**Kick-off: large hexacopter drone for survey work**

Our buyers are integrators who equip survey crews. They fit their own cameras and scanners, and they need an aircraft that carries more than a hand-portable drone. We plan 40 a year.

**Flight**
- Payload 5 kg; take-off mass at most 25 kg, the legal limit.
- 16.6 kg ready to fly, with battery and without payload.
- Without payload: hover on 1,700 W or less, for 0.75 h. With 5 kg: 25 minutes.
- 50.4 V at full charge, to suit the crews' chargers.
- With one motor dead, enough thrust to land with full payload.
- The spinning rotors stay within a 2.6 m circle, the size of the crews' landing platform.

**Payload interface**
- Cameras hang from two 12 mm rails at 155 mm centres, or from four M4 screws on a 60 mm square.
- A camera reaching 500 mm below its mount must clear the ground, with an open view ahead.
- Supply of 12 V at 1.5 A; Ethernet video, serial control and trigger.

**Safety**
- A rescue parachute that works with the main battery dead and stops the motors before it opens.
- The pilot can stop all motors from outside the rotors.

**Handling**
- It travels in a van bay 800 mm long, 850 wide and 1,100 high. Anything taken off goes in an 850 mm drawer. Packing needs no tools, except for the propellers.
- A crew replaces a damaged arm in the field within five minutes.
- It survives a 3 g landing at 25 kg, and a light shower.

**Cost**
- Parts and labour below EUR 14,000 each; at most EUR 10,000 of tooling for the whole aircraft.

Processes and suppliers are open. Where mass and cost pull apart, show me the trade.

The designer's answer:

**Rotor discs against the platform**

Hover power sets the size. With six rotors evenly spaced, neighbouring motors stand as far apart as each stands from the centre, so arm length and propeller grow together. I start from 800 mm arms and 29-inch propellers. The blades reach 368 mm, which leaves 64 mm between discs and a tip circle of 2 x (800 + 368) = 2,336 mm.

The disc area is about 2.55 m². I expect 18.1 kg with cables, or 177.6 N. Ideal power is 177.6^1.5 / √(2 x 1.225 x 2.55) = 947 W. With a figure of merit of 0.7 and a drive efficiency of 0.85, that becomes about 1,590 W.

A 27-inch propeller raises this by 29/27, to about 1,710 W. That is just over the limit, and the battery below would then last only 0.71 h. A 32-inch one needs arms of about 880 mm and reaches 2.57 m, which leaves some 14 mm each side on the platform. 29 inches stays.

Two six-cell packs of 32 Ah in series give 50.4 V full and 44.4 x 32 = 1,420 Wh. Using 85 % gives 0.76 h. With 5 kg aboard the power is about 2,290 W, and the time 0.53 h.

Each rotor gives 71 N at 3,400 rpm for 2.4 N m. The motor is rated at 2.6 N m and peaks at 3.6, so it drives the propeller directly. At 110 rpm/V it makes 0.087 N m per ampere, so full thrust takes 28 A from a 60 A controller. All six give 426 N against 227 N of loaded weight. If one motor dies, I throttle back the one opposite, which turns the other way. Four remain, with 284 N. Their torques balance only while the load is central, so the aircraft may turn as it lands.

**Arms that leave the hull**

Folding is the obvious way to pack. An arm hinged at the hull's edge and folded down would put its motor pod 425 to 545 mm below the arm plane and about 290 to 350 mm from the middle. Over that height the leg's centre line runs out from 251 to 305 mm, so the two side arms cannot fold. A hinged arm also cannot be swapped without disconnecting its leads. I make the arms pull out.

Each arm ends in a turned plug that slides 45 mm into a socket. A hand-turned collar on an M54 x 1.5 thread draws it home, and an O-ring brakes the collar. Two dowels guide the plug before its contacts meet. The upper one stands the motor upright. The other sits left or right by the rotor's direction, so an arm fits only a stub of its own hand.

The spar is a stock carbon tube, 30 x 28.5 mm. At the plug's end full thrust gives 71 x 0.464 = 33 N m; over a section modulus of 492 mm³ that is 67 MPa, against about 600 for the tube. A tapered carbon moulding would be lighter and neater, but it needs its own mould. A printed PA12 fairing and pod give the outside shape and carry none of the thrust.

At the tip a milled clamp grips the spar and carries a 4 mm plate of 7075 for the motor. Two 6901 bearings stand 16 mm apart. I allow 10 N m of hub moment in fast flight, or 625 N on each bearing. The controller hangs under the motor on a vented cover, in the motor's draught.

**A frame inside a skin**

A laminated carbon monocoque would be the light answer. It needs large moulds and much handwork for 40 sets a year, which does not sit with EUR 10,000 of tooling. I separate the jobs: a metal frame carries the loads, and formed ABS shells keep the weather out. This costs mass, which stays open until you answer the question on 18.1 kg below.

Two 7075 plates, a 1.5 mm deck and a 3 mm lower plate, clamp six milled root blocks 40 mm high. Full thrust puts 71 x 0.642 = 46 N m on a block. Over the 42 mm between the plates' middles that is about 1,080 N in each plate, or 270 N for each of its four M4 screws. The lower plate is thicker because the landing gear pushes on it from below.

The shells are 1.2 mm thick and part in the plane of the arms, so each half lifts off its form with six half-stubs. Bent ABS strips lap the seam inside. The lid is 1.5 mm, hinged at the nose and latched at the tail by a quarter turn. An upstand inside its gasket turns rain away, and slots in the belly drain the hull.

Plates and brackets are cut by laser, arm joints turned and milled, and small fittings printed in PA12. None of these needs a mould.

**Camera, legs and parachute**

Under the belly's centre a camera would have the legs beside it and the skids reaching far ahead of it, so I run the rails forward and put the payload plate under the nose. Five kilograms 208 mm ahead of centre ask for 10.2 N m. The front and rear pairs trim that with 3.7 N more or less on each rotor, before the parachute at the tail takes off its share.

Each skid hangs on one 25 x 23 mm carbon leg. At 3 g and 25 kg each leg takes 368 N. The lever to the socket's mouth is 249 mm, so the moment is 92 N m and the stress 210 MPa. Thin carbon would crush under bolts alone, so the leg is also bonded. Four legs would share the load, but they add two tubes and their fittings to an aircraft that is already heavy.

The battery fills the room under the lid, so the parachute stands in a canister outside the tail, clamped to two stubs. A gas generator drives a piston of 78 mm radius at about 0.23 bar, which gives some 450 N of recoil. Its trigger has its own cell and opens the main cut-off before it fires.

**Leads, assembly and service**

Full thrust on all rotors takes 6 x 855 W / 0.85 = 6 kW, or about 131 A at a working 46 V. A 250 A fuse joins the two packs, and 6 AWG leads feed a heavy-copper board behind the belly hatch. A 14 AWG pair and a throttle lead run to each arm. Throttle, video and antenna leads stay separate from the board.

I bond the sockets into their blocks, screw these to the lower plate, add board and controller, and close the frame with the deck. The shells are bonded round it. Hatch, legs, rails, battery, lid, parachute and masts follow; arms and propellers go on last. Afterwards the lid gives access to the battery and fuse, once the parachute's riser and two rear lines are unhooked from it. A crew that forgets to hook them up again flies without a parachute. Before release the bridle must run round the lid instead of over it, so that it stays hooked while the lid is open. Led round the hull to a link on the canister, the front lines come to about 0.6 m, while the rear ones need only some 0.15 m. Front and rear stubs hold them 0.42 m apart, so the front lines would stay slack and the aircraft would hang by its tail. The rear lines must therefore be as long as the front ones, and I have yet to work out where to stow the spare 0.45 m of each so that it pays out freely. A test firing must then show that the bridle pulls clear of the masts and of the antenna on the lid. The model still has the bridle running over the lid. The hatch gives access to the board, but its screws also hold the legs and rails, so these come off first.

**Check against the memo**

- Mass without payload: missed. I estimate 18.1 kg, 9 % over 16.6; shells, lid, deck and lower plate weigh only about 1.2 kg together, so even a carbon hull would not take off 1.5 kg. The 7 kg battery could: at 16.6 kg, hover with the electronics takes 1,590 x (16.6 / 18.1)^1.5 + 20 = 1,417 W, so 0.75 h needs 1,417 x 0.75 / 0.85 = 1,250 Wh, or 227 Wh/kg from packs of 5.5 kg instead of 203. Do you accept 18.1 kg, or shall I price such packs, which must also give 131 A?
- 5 kg payload within 25 kg: met by estimate, 23.1 kg.
- Hover power and both flight times: 1,590 W, 0.76 h and 32 minutes on paper. The electronics draw another 15 to 20 W, which uses up the margin on the 0.75 h, and all these figures hang on two assumed efficiencies; to be tested on a thrust stand.
- 50.4 V: met on board, 2 x 25.2 V. To suit the chargers, the two packs need a lead that joins them in series, which isn't in the model yet.
- One motor dead: thrust met, 284 N against 227; control to be tested.
- Rotor circle: met, 2.34 m.
- Rails, M4 pattern and data: met; with the payload plate on, about 60 mm of the rails is free behind it. Supply: a 3 A converter, shared with the computer, and a resettable fuse; to be tested warm.
- Camera clearance: met, 577 mm under the plate and 565 under the rails. The view ahead is open.
- Parachute and motor stop: the motor stop is provided, as the pilot's radio switch opens the main cut-off; the parachute is missed until its bridle runs round the lid. The motors have no brake, so the trigger's delay must also be set from how long the rotors coast. Both are then to be tested.
- Van bay: met, 679 x 754 x 952 mm. The longest loose piece is a propeller, 736 mm.
- Arm change: no tools if the spare arm has its propeller on; the five minutes are to be tested.
- 3 g landing: to be tested. I estimate 273 MPa in the lower plate, against a yield of about 500. This takes both skids touching together; on one alone the leg's 210 MPa doubles, and I have to work out that case for leg, tee and plate before release. The gear has no springs, and a leg that is overloaded breaks and is changed with its socket.
- Light shower: to be tested; the motors are open and need sealed bearings, which the parts list doesn't call for yet.
- Cost: not costed. Parts, labour and the forms for the skins must be priced, with a carbon hull beside them to show the trade. Stock tubes, formed skins, laser-cut plates and printed fittings serve it.

Other weak spots: the arm's first bending mode lies near 20 Hz, which the rotors pass on the way to 37 Hz in hover; the flight controller must keep them from dwelling there. The power board may reach about 93 °C at lasting full thrust, and its soft start is unproven; its parts must be rated for that heat, and the cut-off's load while it charges the speed controllers worked out. The open lid relies on two stay cords and bears only about 45 N at its edge. A leaning hand gives more, so hinge and stays have to be strengthened.

design.py (build123d, millimetres) builds the pieces and their assembly, and ends with product, the parts list, where each made piece names the folder of its shop programs. Part 1 of 4:

FILE: design.py
"""Heavy-lift hexacopter: domed hull, six plug-in arms, skids, payload rails and a rescue parachute."""

import functools
import math

from build123d import *


# Heights are counted from the plane of the arms, stations along an arm from the hull's centre. The nose is -x.
ARM_Z = 680
MOTOR_R = 800
ARM_ANGLES = [30, 90, 150, 210, 270, 330]
BLADE_ANGLES = [87, 53, -28, 3, -27, -37]
CLEAR = {3: 3.4, 4: 4.5, 5: 5.5}  # clearance holes
PITCH = {3: 0.5, 4: 0.7, 5: 0.8}
PILOT_D, PILOT_DEPTH = 2.3, 9.5  # for 2.9 mm thread-forming screws
GLUE = 0.1  # play of a bonded seat
LEAD_IN = 0.5
CARBON_DENSITY = 0.00155  # grams a cubic millimetre

SKIN, LID_SKIN = 1.2, 1.5
HULL_R, SHOULDER_R, LEDGE_Z, LEDGE_ROUND, OPENING_R = 204, 100, 47, 4, 168
BELLY_DEPTH, HATCH_R = 64.5, 133
UPSTAND_R, UPSTAND_H, UPSTAND_LEAN, UPSTAND_ROUND = 176, 6, 3, 1.5  # stands inside the lid and turns away the rain that passes its gasket
STRIP_W, STRIP_T, STRIP_BED, STRIP_FLAT, STRIP_BODY_ANGLE, STRIP_BLEND_ANGLE = 12, 1, 0.4, 2, 8.5, 50  # laps the hull's seam from stub to stub
STUB_D, STUB_END, STUB_BLEND = 51, 302, 76
ENTRY_ANGLES, ENTRY_Z, ENTRY_D = [120, 180], -13, 5  # cable entries
LINER_START, LINER_END, LINER_WALL, LINER_RIBS = 238, 278, 2, 10  # carries clamps and bridle through the skin to the socket
CLAMP_STUBS, NIPPLE_D, NIPPLE_BORE, NIPPLE_TOP = (0, 1, 4, 5), 10, 7, 29.5  # a nipple keys each clamp and takes its lead, bedded in sealant
LID_R, LID_TOP, CROWN_R, LID_SHOULDER_R, LID_SHOULDER_X, LID_FOOT_R = 192, 123, 700, 62, 118, 4
BEDDING = 0.3  # sealant under the lid's fittings, which takes up the formed skin's scatter
GASKET_T, GASKET_SQUEEZE, GASKET_W, LID_GASKET_R, BELLY_GASKET_R = 3, 1, 4, 187, 136.5
FLANGE_Z = LEDGE_Z + GASKET_T - GASKET_SQUEEZE + LID_SKIN
DISC_D, DISC_T, DISC_Z, CROWN_FOOT_D, CROWN_PITCH = 98, 3, 131, 44, 20
DISC_NOTCH_R, DISC_NOTCH_ANGLE = 45, 70
DISC_RECESS, DISC_RECESS_DEPTH = (CROWN_FOOT_D / 2 + 1, DISC_NOTCH_R - 2), 2  # in its underside
HINGE_X, HINGE_Z, HINGE_W, KNUCKLE_R, KNUCKLE_W, LEAF_ANGLE, LID_SWING = -201, 55, 40, 7, 16, 35, 105
BARREL_D, BARREL_FLATS, BARREL_L, PIVOT_D, PIVOT_FLATS, PIVOT_TIGHT, PIVOT_TIP_D = 10, 8.5, 11, 6, 4.5, 0.06, 4  # the hinge's friction cartridge
BARREL_PLAY = 0.3  # of the cartridge's bonded seat in the printed foot
LATCH_X, LATCH_REACH, LATCH_W, LATCH_RAMP, LATCH_PIN_D, LATCH_PIN_L = 201, 16, 13, (3.5, 1.6), 5, 6
LATCH_PLAY, LATCH_RECESS, LATCH_CORD = 0.2, 1, 1.5  # under the button, where an O-ring brakes it
LATCH_TAIL, LATCH_SWING, DETENT_R, DETENT_D, DETENT_L, DETENT_BALL, DETENT_STROKE = 12, 90, 8.5, 5, 6, 4, 1
STAY_Z, STAY_EYE, STAY_HOLES = 108, 8, [(44, 141), (44, -141)]  # the lid's two stay cords
FITTING_Z, HINGE_SPREAD, POST_SPREAD, LEAF_SCREW_Z = 34, 4, 2.5, 73  # screws of hinge and latch: height, degrees to each side

DECK_T, LOWER_T, PLATE_REACH, PLATE_TIP_W = 1.5, 3, 176, 52
BLOCK_X, BLOCK_L, BLOCK_W, BLOCK_H, BLOCK_WAIST, BLOCK_FLANGE, BLOCK_LIP = 143, 30, 45, 40, 41, 8, 2
BLOCK_CHEEK, BLOCK_NECK_D, BLOCK_WINDOW_AT, BLOCK_WINDOW = 8, 37, 156, (30, 24)
BLOCK_SCREWS = [(BLOCK_X + x, y) for x in (BLOCK_CHEEK / 2, BLOCK_L - BLOCK_CHEEK / 2) for y in (-18.5, 18.5)]
DECK_Z, LOWER_Z = BLOCK_H / 2 + DECK_T, -BLOCK_H / 2 - LOWER_T
BELLY_R, BELLY_T = 140, 0.8
VENT_X, VENTS, VENT_PITCH, VENT_L, VENT_W = 60, 4, 8, 70, 3
FLOOR_Z = GASKET_SQUEEZE - GASKET_T - BELLY_DEPTH
BELLY_Z, PILLAR_L = FLOOR_Z - BELLY_T, LOWER_Z - FLOOR_Z
BRIDGE_SCREWS = [(x, y) for x in (-27, 27) for y in (-124, -105, 105, 124)]
HANGER_SCREWS = [(x, y) for x in (-117, 117) for y in (-45, 45)]
PILLARS = BRIDGE_SCREWS + HANGER_SCREWS
ANTENNAS = [(-62, 100), (-62, -100), (80, -56)]  # command, telemetry and video, all clear of the gimbal
RADIOS, SWITCH_AT, OUTLET_AT = [(-62, 124), (-62, -124)], (50, 113), (-80, -56)

# Battery and avionics
PACK_L, PACK_W, PACK_H, PACK_GAP, PAD_T = 220, 95, 72, 3, 2
STRAP_X, STRAP_W, STRAP_T = 55, 25, 1.5
STOP_L, STOP_W, STOP_H, STOP_PITCH = 110, 9, 14, 90
INLET_X, INLET_Y, INLET_L, INLET_W, INLET_POLES, INLET_PITCH = 153, 27, 34, 16, 16, 42
FUSE_X, FUSE_SIZE, FUSE_SCREW_Y, FUSE_STUD_Y, FUSE_BOSS_D = 131, (20, 70, 20), 30, INLET_Y - INLET_POLES / 2, 12
BOARD_R, BOARD_T, STANDOFF_L = 85, 2, 30
BOARD_Z = LOWER_Z - STANDOFF_L - BOARD_T
BOARD_HOLES = [(x, y) for x in (-37, 37) for y in (-64, 64)]
MOTOR_PAD_R, MOTOR_PAD_Y, MOTOR_LEAD_HOLE, MOTOR_PLUG_H = 78, 3.6, 4.5, 16  # XT60 sockets
MAIN_PAD_X, MAIN_PAD_Y, MAIN_LEAD_HOLE = 74, 13, 6
BOARD_PLUGS = {"controller": (0, 0), "outlet": (17, -58), "computer": (-16, -58), "switch": (17, 58), "trigger": (36, 42), "stop": (-12, 50)}
TRAY_L, TRAY_W, TRAY_T, DAMPER_H, DAMPER_HOLE = 92, 72, 1.5, 10, 6
DAMPERS = [(x, y) for x in (-39, 39) for y in (-29, 29)]
TRAY_Z = -BLOCK_H / 2 + DAMPER_H
PILOT_L, PILOT_W, PILOT_H = 85, 44, 16  # the flight controller
COMPUTER_X, COMPUTER_SIZE, GNSS_X, GNSS_SIZE = -143, (34, 66, 24), -125, (30, 22, 8)
PORT_DEPTH = 3  # of the keyed sockets in the units

SOCKET_D, SOCKET_BORE, SOCKET_END, SOCKET_SEAT_D, SOCKET_SEAT = 35, 33, 315, 34, 268
LAND_D, MOUTH_LAND, SOCKET_NECK_D, SOCKET_STEP, FUNNEL_D, FUNNEL_Z = STUB_D - 2 * SKIN - 2 * GLUE, 298, 37, 263, 48, 307
SHANK_BORE, SHANK_END, MOUTH_POCKET_R, MOUTH_POCKET_W, MOUTH_POCKET_ANGLE, MOUTH_POCKET_Z = 33.4, 250, 21.2, 4, 54, 299.5
THREAD_D, THREAD_PITCH, THREAD_START = 54, 1.5, 305
PLUG_START, PLUG_END, PLUG_PLAY, PLUG_FLANGE_D, PLUG_FLANGE_T, PLUG_MOUTH_D, PLUG_TAIL_D = 270, 336, 0.06, 50, 3, 26, 32.5
# Two dowels run in the plug's slots from 33 mm before home, the contacts meet at 9.5. The master key is on top; the thinner one is left or right, by the rotor's hand.
KEY_AT, KEY_TIP_R, DOWEL_L, MASTER_KEY_D, HAND_KEY_D = 301.5, 15.3, 8, 4, 3
SLOT_FLOOR_R, SLOT_FLARE, SLOT_FLARE_L, MASTER_SLOT_W, HAND_SLOT_W = 14.5, 2, 5, MASTER_KEY_D + 0.1, HAND_KEY_D + 0.3
CROSS_PIN_D, CROSS_PIN_AT, PEG_D, PEG_L, SOCKET_PEG_AT, PLUG_PEG_AT = 3, 330, 2, 6, 265.5, 281  # a peg clocks each half of the connector
COLLAR_D, COLLAR_START, COLLAR_L, COLLAR_BORE, FLUTES, FLUTE_D, FLUTE_DEPTH = 60, 303, 18, 47.6, 18, 8, 1
COLLAR_CORD = 2.5  # an O-ring in the thread's relief rides up on the plug's flange in the last turn, and locks the collar

SPAR_D, SPAR_WALL, SPAR_START, SPAR_END = 30, 0.75, 285, 770
FAIRING_START, FAIRING_END, FAIRING_ROOT_D, FAIRING_TIP_D, FAIRING_WALL = 319, 697, 47, 35, 0.8
POD_R, POD_CENTRE_Z, POD_H, POD_WALL, POD_BLEND, POD_MOUTH_D = 60, 6, 64, 0.8, 14, 96
SKIN_SEAT, POD_RELIEF_L, POD_FORK_H = 5, 38, 6  # the seats of fairing and pod on spar and clamp
POD_BOTTOM = POD_CENTRE_Z - POD_H / 2
COVER_D, COVER_T, COVER_SCREW_R, COVER_WINDOW = 100, 0.8, 44.5, (26, 34)
MOUNT_X, MOUNT_L, MOUNT_W, MOUNT_TOP, MOUNT_BOTTOM, MOUNT_SLIT = -48, 18, 39, 17, 18, 1.5
MOUNT_LUG, MOUNT_JAW, MOUNT_PINCH_Y, MOUNT_THREAD = 26, 7, 22, 7
MOUNT_SCREWS = [(MOUNT_X + MOUNT_L / 2 + x, y) for x in (-5.5, 5.5) for y in (-15.5, 15.5)]
MOTOR_PLATE_T, MOTOR_PLATE_D, MOTOR_PLATE_END, MOTOR_PLATE_WINDOW = 4, 54, 21, (11, 14)
ESC_X, ESC_SIZE, ESC_SCREW_Y = 13, (38, 66, 19), 24

# Motor, heights from the underside of its base
MOTOR_Z = MOUNT_TOP + MOTOR_PLATE_T
MOTOR_D, MOTOR_PCD, BASE_H, BASE_D, BASE_PILOT_D, BASE_PILOT_H = 92, 40, 22, 62, 28, 2
STATOR_D, STATOR_BORE, STATOR_Z, STATOR_H, SLOTS, END_TURNS = 83, 60, 8, 12, 36, 3
AIR_GAP, MAGNETS, MAGNET_T, RING_Z = 0.4, 42, 2.5, 6
BEARING_BORE, BEARING_D, BEARING_W, INNER_RING_D, SPACER_D = 12, 24, 6, 15.8, 15
BELL_Z, BELL_T, BELL_RIM_R, SPOKES, SPOKE_W, BELL_HUB_D, SEAT_Z = 26, 2, 39, 6, 4, 32, 36
SHAFT_START, SHAFT_HEAD_D, SHAFT_HEAD_H, SHAFT_TIGHT, HUB_PILOT_D, HUB_PILOT_H = 0.5, 14, 3, 0.03, 10, 8
SHAFT_HOLLOW_D, SHAFT_HOLLOW_Z, DRILL_POINT, BELL_LIP, HUB_POCKET_R, HUB_POCKET_D, HUB_POCKET_DEPTH = 8, 16, 118, 1.2, 11.5, 6, 9
HUB_PCD, HUB_T, HUB_FLAT_R, CAP_D, CAP_T = 21, 14, 35, 33, 4
PROP_PITCH, TIP_R = 241, 15
# Blade: radius, leading and trailing edge, height of the chord, thickness, height of the edges, share of the full pitch angle
BLADE = [(0, 18.5, -18.5, 0, 16, 12, 0), (12, 17, -17, 0, 16, 11, 0), (25, 14, -14.5, 0, 15.5, 7, 0.1), (40, 13, -15, 0, 12.5, 3.5, 0.38),
         (60, 16, -21, -1.5, 9.5, 1.8, 0.68), (85, 19.5, -29, -3, 7.5, 1.2, 0.88), (115, 22, -33, -3.5, 6.5, 1.2, 1), (160, 24, -31, -3, 5.6, 1.2, 1),
         (200, 24, -28, -2.5, 5, 1.2, 1), (280, 21, -21, -1.5, 3.8, 1.2, 1), (340, 16, -15, -0.5, 2.8, 1.2, 1), (368.5, 11, -11.5, 0, 2.2, 1.2, 1)]

# Landing gear and payload rails: stock carbon tubes in aluminium fittings
TUBE_WALL = 1
SKID_D, SKID_L, SKID_Y, SKID_CAP_D = 16, 514, 362, 22
SKID_Z = SKID_CAP_D / 2 - ARM_Z
LEG_D, LEG_LEAN, LEG_TOP_Z, LEG_FOOT = 25, 24.5, -76, 11
LEG_SPAN = (LEG_TOP_Z - SKID_Z) / math.cos(math.radians(LEG_LEAN))
LEG_SOCKET_W, LEG_SOCKET_L, LEG_SOCKET_LIP, LEG_BOLTS = 30, 52, 2, (-10, -43)
LEG_SOCKET_CORNER, LEG_SOCKET_CHEEK, LEG_SOCKET_NECK_D = 10, 16, 27.5
TEE_H, TEE_L, TEE_BOLT_Z, TEE_BOSS = 52, 56, 30, 16
SHEET_T, BEND_R, FLANGE_CORNER = 2, 2, 3
BRIDGE_DEPTH, BRIDGE_FLANGE, BRIDGE_FLANGE_L, BRIDGE_EYE_D, BRIDGE_WINDOW = 60, 20, 264, 22, 36
RAIL_D, RAIL_PITCH, RAIL_Z, RAIL_FROM, RAIL_TO = 12, 155, -109, -278, 122
HANGER_X, HANGER_FLANGE, HANGER_FLANGE_L, HANGER_EYE_D = 100, 26, 106, 16
RAIL_PIN_X, RAIL_PIN_D, RAIL_PIN_L = 96.4, 3, 20
PAYLOAD_NOSE, PAYLOAD_L, PAYLOAD_W, PAYLOAD_T, RAIL_CLAMPS_X, RAIL_CLAMP_PITCH = -283, 118, 186, 1.5, (-265, -185), 20

# Fittings on the stubs
CLAMP_R, CLAMP_W, CLAMP_GAP, CLAMP_BORE = 266, 16, 1, STUB_D + 0.2
SADDLE_BOLT_Y, SADDLE_TOP, SADDLE_BOTTOM, SADDLE_L, SADDLE_W, SADDLE_SCREW_Y = 34, 32, -30, 90, 38, 21
MAST_D, MAST_FOOT, MAST_PIP_D, MAST_PIP_Z = 12, 44, 3, 53
MAST_SCREWS = [(-10, MAST_PIP_Z), (10, MAST_PIP_Z), (0, -33.5)]
SHORT_MAST_TOP, TALL_MAST_TOP, MAST_SEAT_T, BEACON_Z, BEACON_LEAD_Z = 127, 234, 3, 92, 136
BAR_L, BAR_W, BAR_H, BAR_WALL, BAR_ANGLE, BAR_LID_T, BAR_PAD_T = 165, 50, 18, 1.5, 15, 1.5, 4
BAR_SCREWS = [(x, y) for x in (-BAR_L / 2 + 5, BAR_L / 2 - 5) for y in (-BAR_W / 2 + 5, BAR_W / 2 - 5)]

# Rescue parachute
CAN_X, CAN_D, CAN_TOP, CAN_WALL, CAN_FLOOR, CAN_LID_H, HEM_W = 311, 162, 111, 1.2, 2, 14, 9
GENERATOR_X, GENERATOR_STEM_D, GENERATOR_H, CHAMBER_H = -55, 12, 20, 26  # throws 0.55 kg at 13 m/s, with 0.23 bar and 450 N of recoil
PISTON_T, PISTON_L, PISTON_WALL, SEAL_W, SEAL_SQUEEZE, TETHER_HOLE = 1.5, 58, 1, 3.5, 1, 2.5
TETHER_D, TETHER_COIL_R, TETHER_TURNS, TETHER_COIL_Z = 2, 40, 5, 9  # braided nylon, coiled under the piston
BRACKET_T, BEAM_W, BEAM_WALL, BEAM_FROM, BEAM_TO, BEAM_SCREWS = 1.5, 20, 1, 6, 196, (16, 66)  # two box beams under the bracket, measured from where they would meet
IGNITER_PLUG_AT, IGNITER_PLUG_SIZE = (248, 73), (27, 18, 10)
TRIGGER_D, TRIGGER_TOP, TRIGGER_SHIFT, TRIGGER_WALL, TRIGGER_FLOOR = 62, 145, -9, 1.5, 3.5
ARMING_PIN_Z, COIN_SLOT = 44, (3.2, 12, 2)

UP = (Align.CENTER, Align.CENTER, Align.MIN)
DOWN = (Align.CENTER, Align.CENTER, Align.MAX)
HALF = (Align.MIN, Align.MIN)


def polar(radius, angle):
    return radius * math.cos(math.radians(angle)), radius * math.sin(math.radians(angle))


def facing(point, way):
    """A place whose z axis points the given way."""
    return Location(Plane(origin=point, z_dir=way))


def rims(builder, *circles):
    """The round edges of the given (diameter, height)."""
    return [e for e in builder.edges().filter_by(GeomType.CIRCLE) if any(abs(2 * e.radius - d) < 1e-3 and abs(e.arc_center.Z - z) < 1e-3 for d, z in circles)]


def steps(*rows):
    """Corners of a turned outline, from rows of (diameter, from, to)."""
    return [(d / 2, z) for d, start, end in rows for z in (start, end)]


def on_hull(angle, z, arc_r=SHOULDER_R, depth=0.0):
    """A place on the hull's round side, so deep under its outside, with z pointing out."""
    rise = math.asin(z / arc_r)
    out = Vector(*polar(math.cos(rise), angle), math.sin(rise))
    return facing(Vector(*polar(HULL_R - arc_r, angle), 0) + out * (arc_r - depth), out)


LID_SHOULDER_Z = LID_TOP - CROWN_R + math.sqrt((CROWN_R - LID_SHOULDER_R) ** 2 - LID_SHOULDER_X**2)


def on_lid(angle, z, depth=0.0):
    """A place on the lid's shoulder, so deep under its outside, with z pointing out."""
    rise = math.asin((z - LID_SHOULDER_Z) / LID_SHOULDER_R)
    out = Vector(*polar(math.cos(rise), angle), math.sin(rise))
    return facing(Vector(*polar(LID_SHOULDER_X, angle), LID_SHOULDER_Z) + out * (LID_SHOULDER_R - depth), out)


FOOT_SCREWS = [on_hull(180 + a, FITTING_Z) for a in (-HINGE_SPREAD, HINGE_SPREAD)]
POST_SCREWS = [on_hull(a, FITTING_Z) for a in (-POST_SPREAD, POST_SPREAD)]
LEAF_SCREWS = [on_lid(180 + a, LEAF_SCREW_Z) for a in (-HINGE_SPREAD, HINGE_SPREAD)]
STAY_PLACE = on_lid(0, STAY_Z, LID_SKIN)
ENTRIES = [on_hull(a, ENTRY_Z, BELLY_DEPTH) for a in ENTRY_ANGLES]
LEAD_HOLES, LEAD_D = [Pos(*polar(CLAMP_R, ARM_ANGLES[k]), STUB_D / 2) for k in CLAMP_STUBS], NIPPLE_D + 0.4
CROWN_SCREWS = [(0, -CROWN_PITCH / 2), (0, CROWN_PITCH / 2)]


# ---------------------------------------------------------------- hull and lid


@functools.cache
def hull_form(arc_r, depth=0.0, reach=STUB_END):
    """The round body with its six blended stubs, so deep under the outside."""
    with BuildPart() as form:
        Torus(HULL_R - arc_r, arc_r - depth)
        Cylinder(HULL_R - arc_r, 2 * (arc_r - depth))
        with PolarLocations((reach + 160) / 2, 6, ARM_ANGLES[0]):
            Cylinder(STUB_D / 2 - depth, reach - 160, rotation=(0, 90, 0))
        fillet(form.edges().filter_by(GeomType.BSPLINE), STUB_BLEND + depth)
    return form.part


@functools.cache
def upper_form(depth=0.0, reach=STUB_END):
    with BuildPart() as form:
        add(hull_form(SHOULDER_R, depth, reach))
        Box(4 * reach, 4 * reach, LEDGE_Z - depth, align=UP, mode=Mode.INTERSECT)
        fillet(form.faces().sort_by(Axis.Z)[-1].edges(), LEDGE_ROUND - depth)
        foot = UPSTAND_R - depth * math.tan(math.atan2(UPSTAND_H, UPSTAND_LEAN) / 2)
        with Locations((0, 0, LEDGE_Z - depth)):
            Cone(foot, foot - UPSTAND_LEAN, UPSTAND_H, align=UP)
        fillet(rims(form, (2 * foot, LEDGE_Z - depth)), UPSTAND_ROUND + depth)
        fillet(rims(form, (2 * (foot - UPSTAND_LEAN), LEDGE_Z + UPSTAND_H - depth)), 2 * UPSTAND_ROUND - depth)
    return form.part


@functools.cache
def lower_form(depth=0.0, reach=STUB_END):
    with BuildPart() as form:
        add(hull_form(BELLY_DEPTH, depth, reach))
        Box(4 * reach, 4 * reach, 2 * BELLY_DEPTH, align=DOWN, mode=Mode.INTERSECT)
    return form.part


def make_upper_shell():
    outside, room = upper_form(), upper_form(SKIN, STUB_END + 5)
    with BuildPart() as shell:
        add(outside)
        add(room, mode=Mode.SUBTRACT)
        Cylinder(OPENING_R, 2 * LEDGE_Z, align=UP, mode=Mode.SUBTRACT)
        with Locations(*FOOT_SCREWS, *POST_SCREWS):
            Cylinder(CLEAR[3] / 2, 4 * SKIN, mode=Mode.SUBTRACT)
        with Locations(*LEAD_HOLES):
            Cylinder(LEAD_D / 2, 7 * SKIN, mode=Mode.SUBTRACT)
    return shell.part


def make_lower_shell():
    outside, room = lower_form(), lower_form(SKIN, STUB_END + 5)
    with BuildPart() as shell:
        add(outside)
        add(room, mode=Mode.SUBTRACT)
        split(bisect_by=Plane.XY.offset(-GLUE), keep=Keep.BOTTOM)
        Cylinder(HATCH_R, 2 * BELLY_DEPTH, align=DOWN, mode=Mode.SUBTRACT)
        with Locations(*ENTRIES):
            Cylinder(ENTRY_D / 2, 4 * SKIN, mode=Mode.SUBTRACT)
    return shell.part


STRIP_BODY_R, STRIP_BLEND_R = HULL_R - SKIN - STRIP_BED - STRIP_T, STUB_BLEND + SKIN + STRIP_BED  # inside the bends


def make_seam_strip():
    """Bonded into both shells; it follows the parting round the body and out along the blends."""
    with BuildPart() as strip:
        with BuildSketch():
            with BuildLine() as middle:
                body = CenterArc((0, 0), STRIP_BODY_R + STRIP_T / 2, 0, STRIP_BODY_ANGLE)
                flat = PolarLine(body @ 1, STRIP_FLAT, 90 + STRIP_BODY_ANGLE)
                JernArc(flat @ 1, flat % 1, STRIP_BLEND_R + STRIP_T / 2, -STRIP_BLEND_ANGLE)
            trace(middle.edges(), STRIP_T)
            mirror(about=Plane.XZ)
        extrude(amount=STRIP_W / 2, both=True)
    return strip.part


@functools.cache
def dome(depth=0.0, rim=LID_R, base=FLANGE_Z - LID_SKIN):
    """All that lies under the lid's outside, or so deep under it, down to base."""
    crown, shoulder = Vector(0, LID_TOP - CROWN_R), Vector(LID_SHOULDER_X, LID_SHOULDER_Z)
    foot_z = FLANGE_Z + LID_FOOT_R
    foot = Vector(LID_SHOULDER_X + math.sqrt((LID_SHOULDER_R + LID_FOOT_R) ** 2 - (foot_z - LID_SHOULDER_Z) ** 2), foot_z)
    upper = crown + (shoulder - crown).normalized() * (CROWN_R - depth)
    lower = shoulder + (foot - shoulder).normalized() * (LID_SHOULDER_R - depth)
    with BuildPart() as form:
        with BuildSketch(Plane.XZ):
            with BuildLine():
                RadiusArc((0, LID_TOP - depth), upper, CROWN_R - depth)
                RadiusArc(upper, lower, LID_SHOULDER_R - depth)
                RadiusArc(lower, (foot.X, FLANGE_Z - depth), -LID_FOOT_R - depth)
                Polyline((foot.X, FLANGE_Z - depth), (rim, FLANGE_Z - depth), (rim, base), (0, base), (0, LID_TOP - depth))
            make_face()
        revolve(axis=Axis.Z)
    return form.part


def make_lid():
    outside, room = dome(), dome(LID_SKIN, LID_R + 5, LEDGE_Z)
    with BuildPart() as lid:
        add(outside)
        add(room, mode=Mode.SUBTRACT)
        with Locations(*LEAF_SCREWS, *[Pos(x, y, LID_TOP) for x, y in CROWN_SCREWS]):
            Cylinder(CLEAR[3] / 2, 4 * LID_SKIN, mode=Mode.SUBTRACT)
    return lid.part


def gasket(radius):
    with BuildPart() as foam:
        with BuildSketch():
            Circle(radius + GASKET_W / 2)
            Circle(radius - GASKET_W / 2, mode=Mode.SUBTRACT)
        extrude(amount=GASKET_T)
    return foam.part


def make_lid_gasket():
    return gasket(LID_GASKET_R)


def make_belly_gasket():
    return gasket(BELLY_GASKET_R)


def make_crown_foot():
    lid = dome(-BEDDING)
    with BuildPart() as foot:
        with Locations((0, 0, DISC_Z)):
            Cylinder(CROWN_FOOT_D / 2, DISC_Z - LID_TOP + 2, align=DOWN)
        add(lid, mode=Mode.SUBTRACT)
        with Locations(*[(x, y, DISC_Z) for x, y in CROWN_SCREWS]):
            Hole(CLEAR[3] / 2)
    return foot.part


def make_crown_disc():
    """The ground plane of the crown antenna."""
    with BuildPart() as disc:
        with BuildSketch():
            Circle(DISC_D / 2)
            Polygon((0, 0), polar(DISC_D, 180 - DISC_NOTCH_ANGLE / 2), polar(DISC_D, 180 + DISC_NOTCH_ANGLE / 2), align=None, mode=Mode.SUBTRACT)
            Circle(DISC_NOTCH_R)
        extrude(amount=DISC_T)
        with BuildSketch():
            Circle(DISC_RECESS[1])
            Circle(DISC_RECESS[0], mode=Mode.SUBTRACT)
        extrude(amount=DISC_RECESS_DEPTH, mode=Mode.SUBTRACT)
        with Locations(*[(x, y, DISC_T) for x, y in CROWN_SCREWS]):
            Hole(1.5)
    return disc.part


def make_stay_anchor():
    """A pad that is bonded into the lid's shoulder, with an eye for the cord."""
    room = dome(LID_SKIN + GLUE, LID_R + 5, LEDGE_Z)
    with BuildPart() as anchor:
        with BuildSketch(Plane(STAY_PLACE)):
            RectangleRounded(18, 30, 5)
        extrude(amount=-4)
        with BuildSketch(Plane(STAY_PLACE * Rot(0, 90, 0))):
            with Locations((STAY_EYE / 2, 0)):
                SlotCenterToCenter(STAY_EYE, 10)
            with Locations((STAY_EYE, 0)):
                Circle(1.6, mode=Mode.SUBTRACT)
        extrude(amount=2.5, both=True)
        add(room, mode=Mode.INTERSECT)
    return anchor.part


PIVOT = Plane(origin=(HINGE_X, HINGE_W / 2, HINGE_Z), x_dir=(1, 0, 0), z_dir=(0, -1, 0))


def with_flats(d, flats):
    with BuildSketch() as section:
        Circle(d / 2)
        Rectangle(flats, d, mode=Mode.INTERSECT)
    return section.sketch


def make_hinge_foot():
    hull, seat = upper_form(), with_flats(BARREL_D + BARREL_PLAY, BARREL_FLATS + BARREL_PLAY)
    with BuildPart() as foot:
        with BuildSketch(Plane.XZ) as side:
            with Locations((HINGE_X, HINGE_Z)):
                Polygon((-4, -29), (KNUCKLE_R, -29), (KNUCKLE_R, KNUCKLE_R + 1), (-12, KNUCKLE_R + 1), (-12, -20), align=None)
            fillet(side.vertices().group_by(Axis.Y)[-1], KNUCKLE_R - 1)
        extrude(amount=HINGE_W / 2, both=True)
        with BuildSketch(Plane.XZ):  # the leaf's room; its back wall stops the lid past upright
            with Locations((HINGE_X, HINGE_Z)):
                Circle(KNUCKLE_R + 0.4)
                for angle in (0, LID_SWING / 2, LEAF_ANGLE + LID_SWING):
                    Rectangle(30, 2 * KNUCKLE_R, rotation=angle, align=(Align.MIN, Align.CENTER))
        extrude(amount=KNUCKLE_W / 2 + 0.3, both=True, mode=Mode.SUBTRACT)
        add(hull, mode=Mode.SUBTRACT)
        with BuildSketch(PIVOT):
            add(seat)
        extrude(amount=HINGE_W / 2, mode=Mode.SUBTRACT)
        with Locations(PIVOT):
            Cylinder(PIVOT_TIP_D / 2 + 0.15, HINGE_W, align=UP, mode=Mode.SUBTRACT)
        with Locations(*FOOT_SCREWS):
            Cylinder(PILOT_D / 2, 2 * PILOT_DEPTH, mode=Mode.SUBTRACT)
    return foot.part


def make_hinge_leaf():
    lid, seat = dome(-BEDDING), with_flats(PIVOT_D, PIVOT_FLATS - PIVOT_TIGHT)
    with BuildPart() as leaf:
        with BuildSketch(Plane.XZ):
            with Locations((HINGE_X, HINGE_Z)):
                Circle(KNUCKLE_R)
                Rectangle(34, 2 * KNUCKLE_R, rotation=LEAF_ANGLE, align=(Align.MIN, Align.CENTER))
        extrude(amount=KNUCKLE_W / 2, both=True)
        with BuildSketch(Plane.XZ):
            with Locations((HINGE_X + 27, LEAF_SCREW_Z + 1)):
                RectangleRounded(26, 24, 8)
        extrude(amount=HINGE_W / 2 - 2, both=True)
        add(lid, mode=Mode.SUBTRACT)
        with BuildSketch(PIVOT):
            add(seat)
        extrude(amount=HINGE_W, mode=Mode.SUBTRACT)
        with Locations(*LEAF_SCREWS):
            Cylinder(PILOT_D / 2, 2 * PILOT_DEPTH, mode=Mode.SUBTRACT)
    return leaf.part


LATCH_Z, LATCH_T = FLANGE_Z - LATCH_PLAY, LATCH_PIN_L - LATCH_PLAY


def make_latch_post():
    """Its lug stops the button's tail when shut, and its tongue when open."""
    hull = upper_form()
    with BuildPart() as post:
        with BuildSketch(Plane.XZ):
            with Locations((LATCH_X, LATCH_Z)):
                foot = FITTING_Z - 8 - LATCH_Z
                Polygon((-6, 0), (-6, foot), (8, foot), (LATCH_TAIL + 1, -DETENT_L - 2), (LATCH_TAIL + 1, 0), align=None)
        extrude(amount=14, both=True)
        add(hull, mode=Mode.SUBTRACT)
        with Locations((LATCH_X + LATCH_W / 2, -LATCH_W / 2, LATCH_Z)):
            Box(LATCH_TAIL + 1 - LATCH_W / 2, 14 - LATCH_W / 2, 5, align=(Align.MIN, Align.MAX, Align.MIN))
        with Locations((LATCH_X, 0, LATCH_Z)):
            Hole(2.5, 9.5)  # for the M4 insert
        with Locations((LATCH_X + DETENT_R, 0, LATCH_Z)):
            Hole((DETENT_D + GLUE) / 2, DETENT_L)
        with Locations(*POST_SCREWS):
            Cylinder(PILOT_D / 2, 2 * PILOT_DEPTH, mode=Mode.SUBTRACT)
    return post.part


def make_latch_button():
    """Its tongue rides up on the lid's flange and squeezes the gasket, and a sprung ball drops into its tail; a quarter turn frees the lid."""
    half_angle = math.radians(50)
    dimple = DETENT_STROKE - DETENT_BALL / 2 + DETENT_BALL / 2 / math.sin(half_angle) - LATCH_PLAY
    with BuildPart() as button:
        with BuildSketch():
            SlotCenterPoint(((LATCH_W / 2 - LATCH_REACH) / 2, 0), (0, 0), LATCH_W)
        extrude(amount=LATCH_T)
        chamfer(button.edges().group_by(Axis.Z)[0], *LATCH_RAMP, reference=button.faces().sort_by(Axis.Z)[0])
        Cylinder(LATCH_W / 2, LATCH_T, align=UP)
        with BuildSketch(Plane.YZ):
            side = [(LATCH_W / 2 - 2, 0), (LATCH_W / 2, 1), (LATCH_W / 2, LATCH_T)]
            Polygon(*side, *[(-y, z) for y, z in side[::-1]], align=None)
        extrude(amount=LATCH_TAIL)
        with Locations((DETENT_R, 0, 0)):
            Cone(dimple * math.tan(half_angle), 0, dimple, align=UP, mode=Mode.SUBTRACT)
        Cylinder(LATCH_PIN_D / 2 + LATCH_CORD + 0.3, LATCH_RECESS, align=UP, mode=Mode.SUBTRACT)
        with BuildSketch(Plane.XY.offset(LATCH_T)):
            with Locations((5 - LATCH_REACH, 0)):
                SlotOverall(9, 4)
        extrude(amount=6)
        with Locations((0, 0, LATCH_T)):
            Hole(LATCH_PIN_D / 2 + 0.15)
    return button.part


# ---------------------------------------------------------------- centre frame


def frame_outline():
    """The outline that deck and lower plate share, with the holes for the root blocks and a window between each one's screws."""
    with BuildSketch() as outline:
        Polygon(*[tuple(Vector(PLATE_REACH, y).rotate(Axis.Z, a))[:2] for a in ARM_ANGLES for y in (-PLATE_TIP_W / 2, PLATE_TIP_W / 2)], align=None)
        fillet(outline.vertices(), 6)
        with PolarLocations(0, 6, ARM_ANGLES[0]):
            with Locations(*BLOCK_SCREWS):
                Circle(CLEAR[4] / 2, mode=Mode.SUBTRACT)
            with Locations((BLOCK_WINDOW_AT, 0)):
                RectangleRounded(*BLOCK_WINDOW, 6, mode=Mode.SUBTRACT)
    return outline.sketch


STOP_X = PACK_L / 2 + 0.5 + STOP_W / 2
STOP_SCREWS = [(x, y) for x in (-STOP_X, STOP_X) for y in (-STOP_PITCH / 2, STOP_PITCH / 2)]
INLET_SCREWS = [(INLET_X, y + s) for y in (-INLET_Y, INLET_Y) for s in (-INLET_PITCH / 2, INLET_PITCH / 2)]
STRAP_Y = PACK_W + PACK_GAP / 2 + STRAP_T / 2
FUSE_SCREWS = [(FUSE_X, -FUSE_SCREW_Y), (FUSE_X, FUSE_SCREW_Y)]
MIDDLE_WINDOW = (106, 78)
DECK_WINDOWS = [(x, y, length, width) for x, length in ((-82, 42), (0, MIDDLE_WINDOW[0]), (82, 42)) for y, width in ((-66, 42), (0, MIDDLE_WINDOW[1]), (66, 42))]


def make_deck():
    outline = frame_outline()
    with BuildPart() as deck:
        with BuildSketch():
            add(outline)
            for x, y, length, width in DECK_WINDOWS:
                with Locations((x, y)):
                    RectangleRounded(length, width, 6, mode=Mode.SUBTRACT)
            with GridLocations(2 * STRAP_X, 2 * STRAP_Y, 2, 2):
                SlotOverall(STRAP_W + 1, 4, mode=Mode.SUBTRACT)
            with Locations(*[Pos(*polar(138, a)) * Rot(0, 0, a) for a in (60, 300)]):
                RectangleRounded(26, 44, 8, mode=Mode.SUBTRACT)
            with GridLocations(1, 2 * 118, 1, 2):
                RectangleRounded(60, 24, 8, mode=Mode.SUBTRACT)
            with Locations(*RADIOS):
                RectangleRounded(22, 14, 6, mode=Mode.SUBTRACT)
            with Locations((INLET_X, -INLET_Y), (INLET_X, INLET_Y)):
                RectangleRounded(INLET_W + 0.4, INLET_L + 0.4, 3, mode=Mode.SUBTRACT)
            with Locations((FUSE_X, -FUSE_STUD_Y), (FUSE_X, FUSE_STUD_Y)):
                Circle(FUSE_BOSS_D / 2 + 0.3, mode=Mode.SUBTRACT)
            with Locations(*STOP_SCREWS, *INLET_SCREWS, *FUSE_SCREWS, *STAY_HOLES):
                Circle(CLEAR[3] / 2, mode=Mode.SUBTRACT)
        extrude(amount=DECK_T)
    return deck.part


def make_lower_plate():
    """A ring that joins the root blocks and the pillars, with two ribs for the board and the controller."""
    outline = frame_outline()
    with BuildPart() as plate:
        with BuildSketch():
            add(outline)
            with BuildSketch(mode=Mode.SUBTRACT) as bays:
                side = [(46, 122), (60, 132), (102, 102), (108, 76), (108, 35), (148, 35)]
                with PolarLocations(0, 2):
                    Polygon(*[(x, -y) for x, y in side], *side[::-1], align=None)
                fillet(bays.vertices(), 6)
            RectangleRounded(64, 196, 12, mode=Mode.SUBTRACT)
            with GridLocations(1, 2 * 118, 1, 2):
                RectangleRounded(34, 24, 8, mode=Mode.SUBTRACT)
            with Locations(*PILLARS):
                Circle(CLEAR[4] / 2, mode=Mode.SUBTRACT)
            with Locations(*BOARD_HOLES):
                Circle(CLEAR[3] / 2, mode=Mode.SUBTRACT)
            with Locations(*DAMPERS):
                Circle(DAMPER_HOLE / 2, mode=Mode.SUBTRACT)
        extrude(amount=LOWER_T)
    return plate.part


def make_belly_plate():
    """The hatch under the power board. Its slots drain the hull and give the barometer the outside pressure."""
    with BuildPart() as plate:
        with BuildSketch():
            Circle(BELLY_R)
            with Locations(*PILLARS):
                Circle(CLEAR[4] / 2, mode=Mode.SUBTRACT)
            with Locations(*ANTENNAS, SWITCH_AT):
                Circle(3.1, mode=Mode.SUBTRACT)
            with Locations(OUTLET_AT):  # GX12
                Circle(6.1, mode=Mode.SUBTRACT)
            with GridLocations(2 * VENT_X, 1, 2, 1):
                with GridLocations(VENT_PITCH, 1, VENTS, 1):
                    SlotOverall(VENT_L, VENT_W, rotation=90, mode=Mode.SUBTRACT)
        extrude(amount=BELLY_T)
    return plate.part


PILLAR_FLATS, PILLAR_THREAD, PILLAR_BORE = 7, 10, 4 - PITCH[4]


def make_pillar():
    with BuildPart() as pillar:
        with BuildSketch():
            RegularPolygon(PILLAR_FLATS / 2, 6, major_radius=False)
            Circle(PILLAR_BORE / 2, mode=Mode.SUBTRACT)
        extrude(amount=PILLAR_L)
        with Locations(Pos(0, 0, PILLAR_L), Rot(180, 0, 0)):
            Hole(2, PILLAR_THREAD)
    return pillar.part


BLOCK_THREAD, BLOCK_BORE = 8, SOCKET_D + GLUE
BLOCK_HOLES = [facing((side * BLOCK_H / 2, y, x - BLOCK_X), (side, 0, 0)) for side in (-1, 1) for x, y in BLOCK_SCREWS]
CLOCKING_AT = BLOCK_L - BLOCK_CHEEK / 2
CLOCKING_HOLE = facing((0, BLOCK_WAIST / 2, CLOCKING_AT), (0, 1, 0))


def make_root_block():
    """Two cheeks on a thin neck. Along z, as the socket that is bonded into it; x is upright in the frame."""
    with BuildPart() as block:
        with BuildSketch():
            Rectangle(BLOCK_H, BLOCK_W)
            with GridLocations(1, BLOCK_WAIST + 20, 1, 2):
                RectangleRounded(BLOCK_H - 2 * BLOCK_FLANGE, 20, 6.5, mode=Mode.SUBTRACT)
            Circle(SOCKET_BORE / 2, mode=Mode.SUBTRACT)
        extrude(amount=BLOCK_L)
        with BuildSketch(Plane.XY.offset(BLOCK_CHEEK)):
            Rectangle(BLOCK_H, BLOCK_W)
            Circle(BLOCK_NECK_D / 2, mode=Mode.SUBTRACT)
        extrude(amount=BLOCK_L - 2 * BLOCK_CHEEK, mode=Mode.SUBTRACT)
        with Locations((0, 0, BLOCK_L)):
            CounterSinkHole(BLOCK_BORE / 2, BLOCK_BORE / 2 + LEAD_IN, BLOCK_L - BLOCK_LIP, 90)
        with Locations(*BLOCK_HOLES):
            Hole(2, BLOCK_THREAD)
            Hole((4 - PITCH[4]) / 2, BLOCK_THREAD + 3 * PITCH[4])
        with Locations(CLOCKING_HOLE):
            Hole(1.5, 6)
    return block.part


def make_controller_tray():
    with BuildPart() as tray:
        with BuildSketch():
            RectangleRounded(TRAY_L, TRAY_W, 8)
            RectangleRounded(60, 24, 8, mode=Mode.SUBTRACT)
            with Locations(*DAMPERS):
                Circle(DAMPER_HOLE / 2, mode=Mode.SUBTRACT)
        extrude(amount=TRAY_T)
    return tray.part


MOTOR_PADS = [[tuple(Vector(MOTOR_PAD_R, y).rotate(Axis.Z, a))[:2] for y in (-MOTOR_PAD_Y, MOTOR_PAD_Y)] for a in ARM_ANGLES]


def make_power_board():
    with BuildPart() as board:
        Cylinder(BOARD_R, BOARD_T, align=UP)
        with Locations(*[(x, y, BOARD_T) for x, y in BOARD_HOLES]):
            Hole(1.6)
        with Locations(*[(x, y, BOARD_T) for pads in MOTOR_PADS for x, y in pads]):
            Hole(MOTOR_LEAD_HOLE / 2)
        with Locations(*[(MAIN_PAD_X, y, BOARD_T) for y in (-MAIN_PAD_Y, MAIN_PAD_Y)]):
            Hole(MAIN_LEAD_HOLE / 2)
    return board.part


def make_battery_pad():
    with BuildPart() as pad:
        with BuildSketch():
            RectangleRounded(PACK_L - 4, 2 * PACK_W - 4, 8)
            RectangleRounded(*MIDDLE_WINDOW, 6, mode=Mode.SUBTRACT)
        extrude(amount=PAD_T)
    return pad.part


def make_battery_stop():
    with BuildPart() as stop:
        with BuildSketch():
            RectangleRounded(STOP_W, STOP_L, 3)
        extrude(amount=STOP_H)
        chamfer(stop.edges().group_by(Axis.Z)[-1], 1.5)
        with Locations((0, 0, 3)):
            Box(STOP_W - 4, STOP_PITCH - 12, STOP_H, align=UP, mode=Mode.SUBTRACT)
        with Locations((2 - STOP_W / 2, 0, PAD_T + 0.5)):  # the fin that stands between the packs
            Box(22, PACK_GAP - 0.4, STOP_H - PAD_T - 2, align=(Align.MAX, Align.CENTER, Align.MIN))
        with GridLocations(1, STOP_PITCH, 1, 2):
            Cylinder(PILOT_D / 2, PILOT_DEPTH, align=UP, mode=Mode.SUBTRACT)
    return stop.part


# ---------------------------------------------------------------- arm: z is the station along it, -x is up

SOCKET_START = BLOCK_X + BLOCK_LIP
PLUG_D, PLUG_FLANGE_END = SOCKET_SEAT_D - PLUG_PLAY, SOCKET_END + PLUG_FLANGE_T
RELIEF_W, RELIEF_D = 3, THREAD_D + 0.4
COLLAR_END = COLLAR_START + COLLAR_L
MOUNT_MIDDLE = MOTOR_R + MOUNT_X + MOUNT_L / 2
THREAD_CHAMFER, COLLAR_CHAMFER, PLUG_CHAMFER, LOCATING_D, DOWEL_TIGHT = 1, 1.2, 1, 3.1, 0.02
FUNNEL_L, SHANK_RAMP = FUNNEL_Z - THREAD_START, (SHANK_BORE - SOCKET_BORE) / 2


def on_round(d, station, angle):
    """A place on a diameter of the arm, with z pointing out; 180 degrees is on top."""
    return facing((*polar(d / 2, angle), station), (*polar(1, angle), 0))


SOCKET_CLOCKING, PLUG_CROSS_PIN = on_round(SOCKET_D, BLOCK_X + CLOCKING_AT, 90), on_round(PLUG_TAIL_D, CROSS_PIN_AT, 90)
SOCKET_PEG, PLUG_PEG = on_round(SOCKET_NECK_D, SOCKET_PEG_AT, 0), on_round(PLUG_D, PLUG_PEG_AT, 0)
KEYS = [(180, MASTER_KEY_D), (90, HAND_KEY_D), (270, HAND_KEY_D)]  # master, counter-clockwise, clockwise
SOCKET_HOLES = [*[(on_round(LAND_D, KEY_AT, angle), d - DOWEL_TIGHT, DOWEL_L + 1) for angle, d in KEYS], (SOCKET_PEG, PEG_D - DOWEL_TIGHT, 4)]
SLOT_L = KEY_AT + 1 - PLUG_START


def make_arm_socket():
    with BuildPart() as socket:
        with BuildSketch(Plane.XZ):
            Polygon(*steps((SOCKET_D, SOCKET_START, SOCKET_STEP), (SOCKET_NECK_D, SOCKET_STEP, MOUTH_LAND), (LAND_D, MOUTH_LAND, THREAD_START), (THREAD_D, THREAD_START, SOCKET_END),
                           (FUNNEL_D, SOCKET_END, FUNNEL_Z), (SOCKET_SEAT_D, FUNNEL_Z, SOCKET_SEAT), (SOCKET_BORE, SOCKET_SEAT, SHANK_END + SHANK_RAMP), (SHANK_BORE, SHANK_END, SOCKET_START)), align=None)
        revolve(axis=Axis.Z)
        chamfer(rims(socket, (SOCKET_SEAT_D, FUNNEL_Z)), FUNNEL_L)
        chamfer(rims(socket, (SOCKET_D, SOCKET_START)), LEAD_IN)
        chamfer(rims(socket, (THREAD_D, SOCKET_END), (THREAD_D, THREAD_START)), THREAD_CHAMFER)
        with BuildSketch(Plane.XY.offset(FUNNEL_Z)):  # pockets between the keys
            with PolarLocations(0, 4, 45):
                SlotArc(Edge.make_circle(MOUTH_POCKET_R, start_angle=-MOUTH_POCKET_ANGLE / 2, end_angle=MOUTH_POCKET_ANGLE / 2), MOUTH_POCKET_W)
        extrude(amount=FUNNEL_Z - MOUTH_POCKET_Z, dir=(0, 0, -1), mode=Mode.SUBTRACT)
        for place, d, depth in (*SOCKET_HOLES, (SOCKET_CLOCKING, LOCATING_D, 4)):
            with Locations(place):
                Hole(d / 2, depth)
    return socket.part

def key_slot(width):
    """Runs along x from the plug's nose, where it is flared."""
    with BuildSketch() as slot:
        side = [(0, width / 2 + SLOT_FLARE), (SLOT_FLARE_L, width / 2), (SLOT_L, width / 2)]
        Polygon(*[(x, -y) for x, y in side], *side[::-1], align=None)
        with Locations((SLOT_L, 0)):
            Circle(width / 2)
    return slot.sketch


@functools.cache
def make_arm_plug():
    """For the arms whose rotors turn counter-clockwise."""
    slots = [(polar(1, angle), key_slot(width)) for (angle, _), width in zip(KEYS, (MASTER_SLOT_W, HAND_SLOT_W))]
    with BuildPart() as plug:
        with BuildSketch(Plane.XZ):
            Polygon(*steps((PLUG_D, PLUG_START, SOCKET_END), (PLUG_FLANGE_D, SOCKET_END, PLUG_FLANGE_END), (PLUG_TAIL_D, PLUG_FLANGE_END, PLUG_END),
                           (SPAR_D + GLUE, PLUG_END, SPAR_START), (PLUG_MOUTH_D, SPAR_START, PLUG_START)), align=None)
        revolve(axis=Axis.Z)
        chamfer(rims(plug, (PLUG_D, PLUG_START)), PLUG_CHAMFER)
        chamfer(rims(plug, (PLUG_FLANGE_D, PLUG_FLANGE_END), (PLUG_TAIL_D, PLUG_END), (SPAR_D + GLUE, PLUG_END), (PLUG_MOUTH_D, PLUG_START)), LEAD_IN)
        for (x, y), slot in slots:
            with BuildSketch(Plane(origin=(x * SLOT_FLOOR_R, y * SLOT_FLOOR_R, PLUG_START), x_dir=(0, 0, 1), z_dir=(x, y, 0))):
                add(slot)
            extrude(amount=PLUG_D / 2, mode=Mode.SUBTRACT)
        with Locations(PLUG_PEG):
            Hole((PEG_D - DOWEL_TIGHT) / 2, PEG_L)
        with Locations(PLUG_CROSS_PIN):
            Hole(CROSS_PIN_D / 2, PLUG_TAIL_D)
    return plug.part


def make_arm_plug_cw():
    other_hand = make_arm_plug()
    with BuildPart() as plug:
        mirror(other_hand, about=Plane.XZ)
    return plug.part


@functools.cache
def make_stub_liner():
    """Its ribs sit on the socket and against its step; leads run between them."""
    with BuildPart() as liner:
        with BuildSketch(Plane.XY.offset(LINER_START)):
            Circle(LAND_D / 2)
            Circle(LAND_D / 2 - LINER_WALL, mode=Mode.SUBTRACT)
            with PolarLocations(LAND_D / 2 - LINER_WALL / 2, LINER_RIBS, 180 / LINER_RIBS):
                Rectangle((LAND_D - SOCKET_D) / 2, LINER_WALL, align=(Align.MAX, Align.CENTER))
            Circle(SOCKET_D / 2 + GLUE, mode=Mode.SUBTRACT)
        extrude(amount=LINER_END - LINER_START)
        with Locations((0, 0, SOCKET_STEP)):
            Cylinder(SOCKET_NECK_D / 2 + GLUE, LINER_END - SOCKET_STEP, align=UP, mode=Mode.SUBTRACT)
    return liner.part


def make_clamp_liner():
    plain = make_stub_liner()
    with BuildPart() as liner:
        add(plain)
        with Locations(on_round(2 * NIPPLE_TOP, CLAMP_R, 180)):
            Cylinder(NIPPLE_D / 2, NIPPLE_TOP - LAND_D / 2 + LINER_WALL, align=DOWN)
            Hole(NIPPLE_BORE / 2, NIPPLE_TOP - SOCKET_NECK_D / 2)
    return liner.part


def make_arm_collar():
    with BuildPart() as collar:
        with BuildSketch(Plane.XZ):
            Polygon(*steps((COLLAR_D, COLLAR_START, COLLAR_END), (COLLAR_BORE, COLLAR_END, PLUG_FLANGE_END),
                           (RELIEF_D, PLUG_FLANGE_END, PLUG_FLANGE_END - RELIEF_W), (THREAD_D, PLUG_FLANGE_END - RELIEF_W, COLLAR_START)), align=None)
        revolve(axis=Axis.Z)
        chamfer(rims(collar, (COLLAR_D, COLLAR_START), (COLLAR_D, COLLAR_END)), COLLAR_CHAMFER)
        with Locations((0, 0, COLLAR_START)):
            with PolarLocations((COLLAR_D + FLUTE_D) / 2 - FLUTE_DEPTH, FLUTES):
                Cylinder(FLUTE_D / 2, COLLAR_L, align=UP, mode=Mode.SUBTRACT)
    return collar.part


def tube(d, wall, start, end, holes=()):
    """A length of tube along z; holes: (place, diameter, depth) drilled from outside."""
    with BuildPart() as length:
        with BuildSketch(Plane.XY.offset(start)):
            Circle(d / 2)
            Circle(d / 2 - wall, mode=Mode.SUBTRACT)
        extrude(amount=end - start)
        for place, hole_d, depth in holes:
            with Locations(place):
                Hole(hole_d / 2, depth)
    return length.part


SPAR_HOLES = [(facing((0, SPAR_D / 2, CROSS_PIN_AT), (0, 1, 0)), CROSS_PIN_D, SPAR_D + 2), (facing((SPAR_D / 2, 0, MOUNT_MIDDLE), (1, 0, 0)), LOCATING_D, 4)]


def make_spar():
    return tube(SPAR_D, SPAR_WALL, SPAR_START, SPAR_END, SPAR_HOLES)


def make_arm_fairing():
    """A thin cone with three rings that sit on plug and spar."""
    length = FAIRING_END - FAIRING_START
    with BuildPart() as fairing:
        with Locations((0, 0, FAIRING_START)):
            Cone(FAIRING_ROOT_D / 2, FAIRING_TIP_D / 2, length, align=UP)
            Cone(FAIRING_ROOT_D / 2 - FAIRING_WALL, FAIRING_TIP_D / 2 - FAIRING_WALL, length, align=UP, mode=Mode.SUBTRACT)
        for at, width, bore in ((0, 2, PLUG_TAIL_D), (length / 2, 1.5, SPAR_D), (length - SKIN_SEAT, SKIN_SEAT, SPAR_D)):
            with BuildSketch(Plane.XY.offset(FAIRING_START + at)):
                Circle((FAIRING_ROOT_D + (FAIRING_TIP_D - FAIRING_ROOT_D) * at / length - FAIRING_WALL) / 2)
                Circle(bore / 2 + 0.15, mode=Mode.SUBTRACT)
            extrude(amount=width)
    return fairing.part


# ---------------------------------------------------------------- pod: origin on the motor's axis, x outward


COVER_SCREWS = [polar(COVER_SCREW_R, a) for a in (0, 120, 240)]


def make_motor_pod():
    neck = FAIRING_END - MOTOR_R
    with BuildPart() as pod:
        with Locations((0, 0, POD_CENTRE_Z)):
            Sphere(POD_R)
        with Locations(facing((neck, 0, 0), (1, 0, 0))):
            Cylinder(FAIRING_TIP_D / 2, -neck, align=UP)
        fillet(pod.edges().filter_by(GeomType.BSPLINE), POD_BLEND)
        with Locations((0, 0, POD_CENTRE_Z)):
            Box(-3 * neck, 3 * POD_R, POD_H, mode=Mode.INTERSECT)
        with BuildPart(mode=Mode.SUBTRACT):  # the room, less a rim at each mouth, a fork that clocks the pod on the clamp, and the cover's bosses
            with Locations((0, 0, POD_CENTRE_Z)):
                Sphere(POD_R - POD_WALL)
                Box(3 * POD_R, 3 * POD_R, POD_H - 2 * POD_WALL, mode=Mode.INTERSECT)
                Cylinder(POD_MOUTH_D / 2, POD_H)
            with BuildSketch():
                with Locations((MOUNT_X + 4, 0)):
                    Rectangle(20, 2 * POD_R, align=(Align.MAX, Align.CENTER))
                with Locations((MOUNT_X, -MOUNT_W / 2 - 0.3)):
                    Rectangle(20, MOUNT_W / 2 + MOUNT_LUG + 0.6, align=HALF, mode=Mode.SUBTRACT)
            extrude(amount=POD_FORK_H, mode=Mode.SUBTRACT)
            with BuildSketch(Plane.XY.offset(POD_BOTTOM)):
                with PolarLocations(COVER_SCREW_R + 8, len(COVER_SCREWS)):
                    SlotCenterToCenter(16, 7)
            extrude(amount=PILOT_DEPTH + 1, mode=Mode.SUBTRACT)
        with Locations(facing((neck, 0, 0), (1, 0, 0))):
            Cylinder(SPAR_D / 2 + 0.15, -neck + MOUNT_X, align=UP, mode=Mode.SUBTRACT)
            with Locations((0, 0, SKIN_SEAT)):  # relieved between its two seats
                Cylinder(FAIRING_TIP_D / 2 - POD_WALL, POD_RELIEF_L, align=UP, mode=Mode.SUBTRACT)
        with Locations(*[(x, y, POD_BOTTOM) for x, y in COVER_SCREWS]):
            Cylinder(PILOT_D / 2, PILOT_DEPTH + 1, align=UP, mode=Mode.SUBTRACT)
    return pod.part


ESC_SCREWS = [(ESC_X, -ESC_SCREW_Y), (ESC_X, ESC_SCREW_Y)]


def make_pod_cover():
    """Carries the speed controller, spreads its heat and lets the motor's draught through."""
    with BuildPart() as cover:
        with BuildSketch():
            Circle(COVER_D / 2)
            for x, length in ((-13, 60), (-22, 56), (-31, 50), (-40, 30)):
                with Locations((x, 0)):
                    SlotOverall(length, 5, rotation=90, mode=Mode.SUBTRACT)
            with Locations((ESC_X, 0)):  # bares the controller's case to the air
                RectangleRounded(*COVER_WINDOW, 6, mode=Mode.SUBTRACT)
            with Locations(*COVER_SCREWS, *ESC_SCREWS):
                Circle(CLEAR[3] / 2, mode=Mode.SUBTRACT)
        extrude(amount=COVER_T)
    return cover.part


MOUNT_HOLES = [facing((-MOUNT_TOP, y, x - MOUNT_X), (-1, 0, 0)) for x, y in MOUNT_SCREWS]
MOUNT_PINCH = facing((MOUNT_JAW, MOUNT_PINCH_Y, MOUNT_L / 2), (1, 0, 0))
MOUNT_LOCATOR = facing((MOUNT_BOTTOM, 0, MOUNT_L / 2), (1, 0, 0))
MOUNT_BORE, PINCH_THREAD = SPAR_D + 0.05, 18


def clamp_section():
    with BuildSketch() as section:
        Polygon((-MOUNT_TOP, -MOUNT_W / 2), (6, -MOUNT_W / 2), (MOUNT_BOTTOM, -8), (MOUNT_BOTTOM, 8), (MOUNT_JAW, 17), (MOUNT_JAW, MOUNT_LUG), (-MOUNT_TOP, MOUNT_LUG), align=None)
        fillet([v for v in section.vertices() if v.X > 0 and v.Y < MOUNT_LUG], 4.5)
    return section.sketch


def make_motor_clamp():
    """Along z, as the spar that it grips; -x is up."""
    section = clamp_section()
    with BuildPart() as clamp:
        extrude(section, amount=MOUNT_L)
        with Locations((0, 0, MOUNT_L)):
            CounterSinkHole(MOUNT_BORE / 2, MOUNT_BORE / 2 + LEAD_IN, counter_sink_angle=90)
        Box(MOUNT_SLIT, MOUNT_LUG, MOUNT_L, align=(Align.CENTER, Align.MIN, Align.MIN), mode=Mode.SUBTRACT)
        with Locations(*MOUNT_HOLES):
            Hole(1.5, MOUNT_THREAD)
            Hole((3 - PITCH[3]) / 2, MOUNT_THREAD + 3 * PITCH[3])
        with Locations(MOUNT_PINCH):
            Hole(CLEAR[3] / 2, MOUNT_JAW)
            Hole(1.5, PINCH_THREAD)
            Hole((3 - PITCH[3]) / 2, MOUNT_JAW + MOUNT_TOP)
        with Locations(MOUNT_LOCATOR):
            Hole(1.5, 5)
    return clamp.part


MOTOR_SCREWS = [polar(MOTOR_PCD / 2, 45 + 90 * k) for k in range(4)]


def make_motor_plate():
    with BuildPart() as plate:
        with BuildSketch() as outline:
            Circle(MOTOR_PLATE_D / 2)
            with Locations((MOUNT_X / 2, 0)):
                RectangleRounded(2 - MOUNT_X, MOUNT_W + 2, 5)
            with Locations((MOTOR_PLATE_END, 0)):
                Rectangle(MOTOR_PLATE_D, MOTOR_PLATE_D, align=(Align.MIN, Align.CENTER), mode=Mode.SUBTRACT)
            fillet([v for v in outline.vertices() if MOUNT_X / 2 < v.X < 0 or v.X > MOTOR_PLATE_END - 1], 8)
            with Locations((MOUNT_X + MOUNT_L / 2, 0)):
                RectangleRounded(*MOTOR_PLATE_WINDOW, 4, mode=Mode.SUBTRACT)
            Circle(BASE_PILOT_D / 2 + 0.15, mode=Mode.SUBTRACT)
            with Locations(*MOTOR_SCREWS):
                Circle(CLEAR[4] / 2, mode=Mode.SUBTRACT)
            with Locations(*MOUNT_SCREWS):
                Circle(CLEAR[3] / 2, mode=Mode.SUBTRACT)
        extrude(amount=MOTOR_PLATE_T)
    return plate.part


# ---------------------------------------------------------------- motor and propeller

BEARING_SEAT_D = BEARING_D - 0.01  # K7 for a 6901
STATOR_SEAT_D, RING_BORE = STATOR_BORE - 0.04, STATOR_D + 2 * (AIR_GAP + MAGNET_T)
BASE_SPOKES, BASE_SPOKE_H, BASE_ROOM, BASE_BORE = 4, 6, (BASE_PILOT_D / 2 + 0.5, STATOR_BORE / 2 - 1), BEARING_D - 2
BEARING_Z = (0, BASE_H - BEARING_W)
UPPER_SEAT_Z = BEARING_Z[1] - 0.1  # deeper than the spacer holds the bearing, so that the thrust screw cannot pinch the balls
HUB_SCREWS = [polar(HUB_PCD / 2, 45 + 90 * k) for k in range(4)]
BELL_SPIGOT_D, BELL_SPIGOT_Z, BELL_TOP, BELL_CHAMFER = RING_BORE - 0.04, BELL_Z - 2, BELL_Z + BELL_T, 1
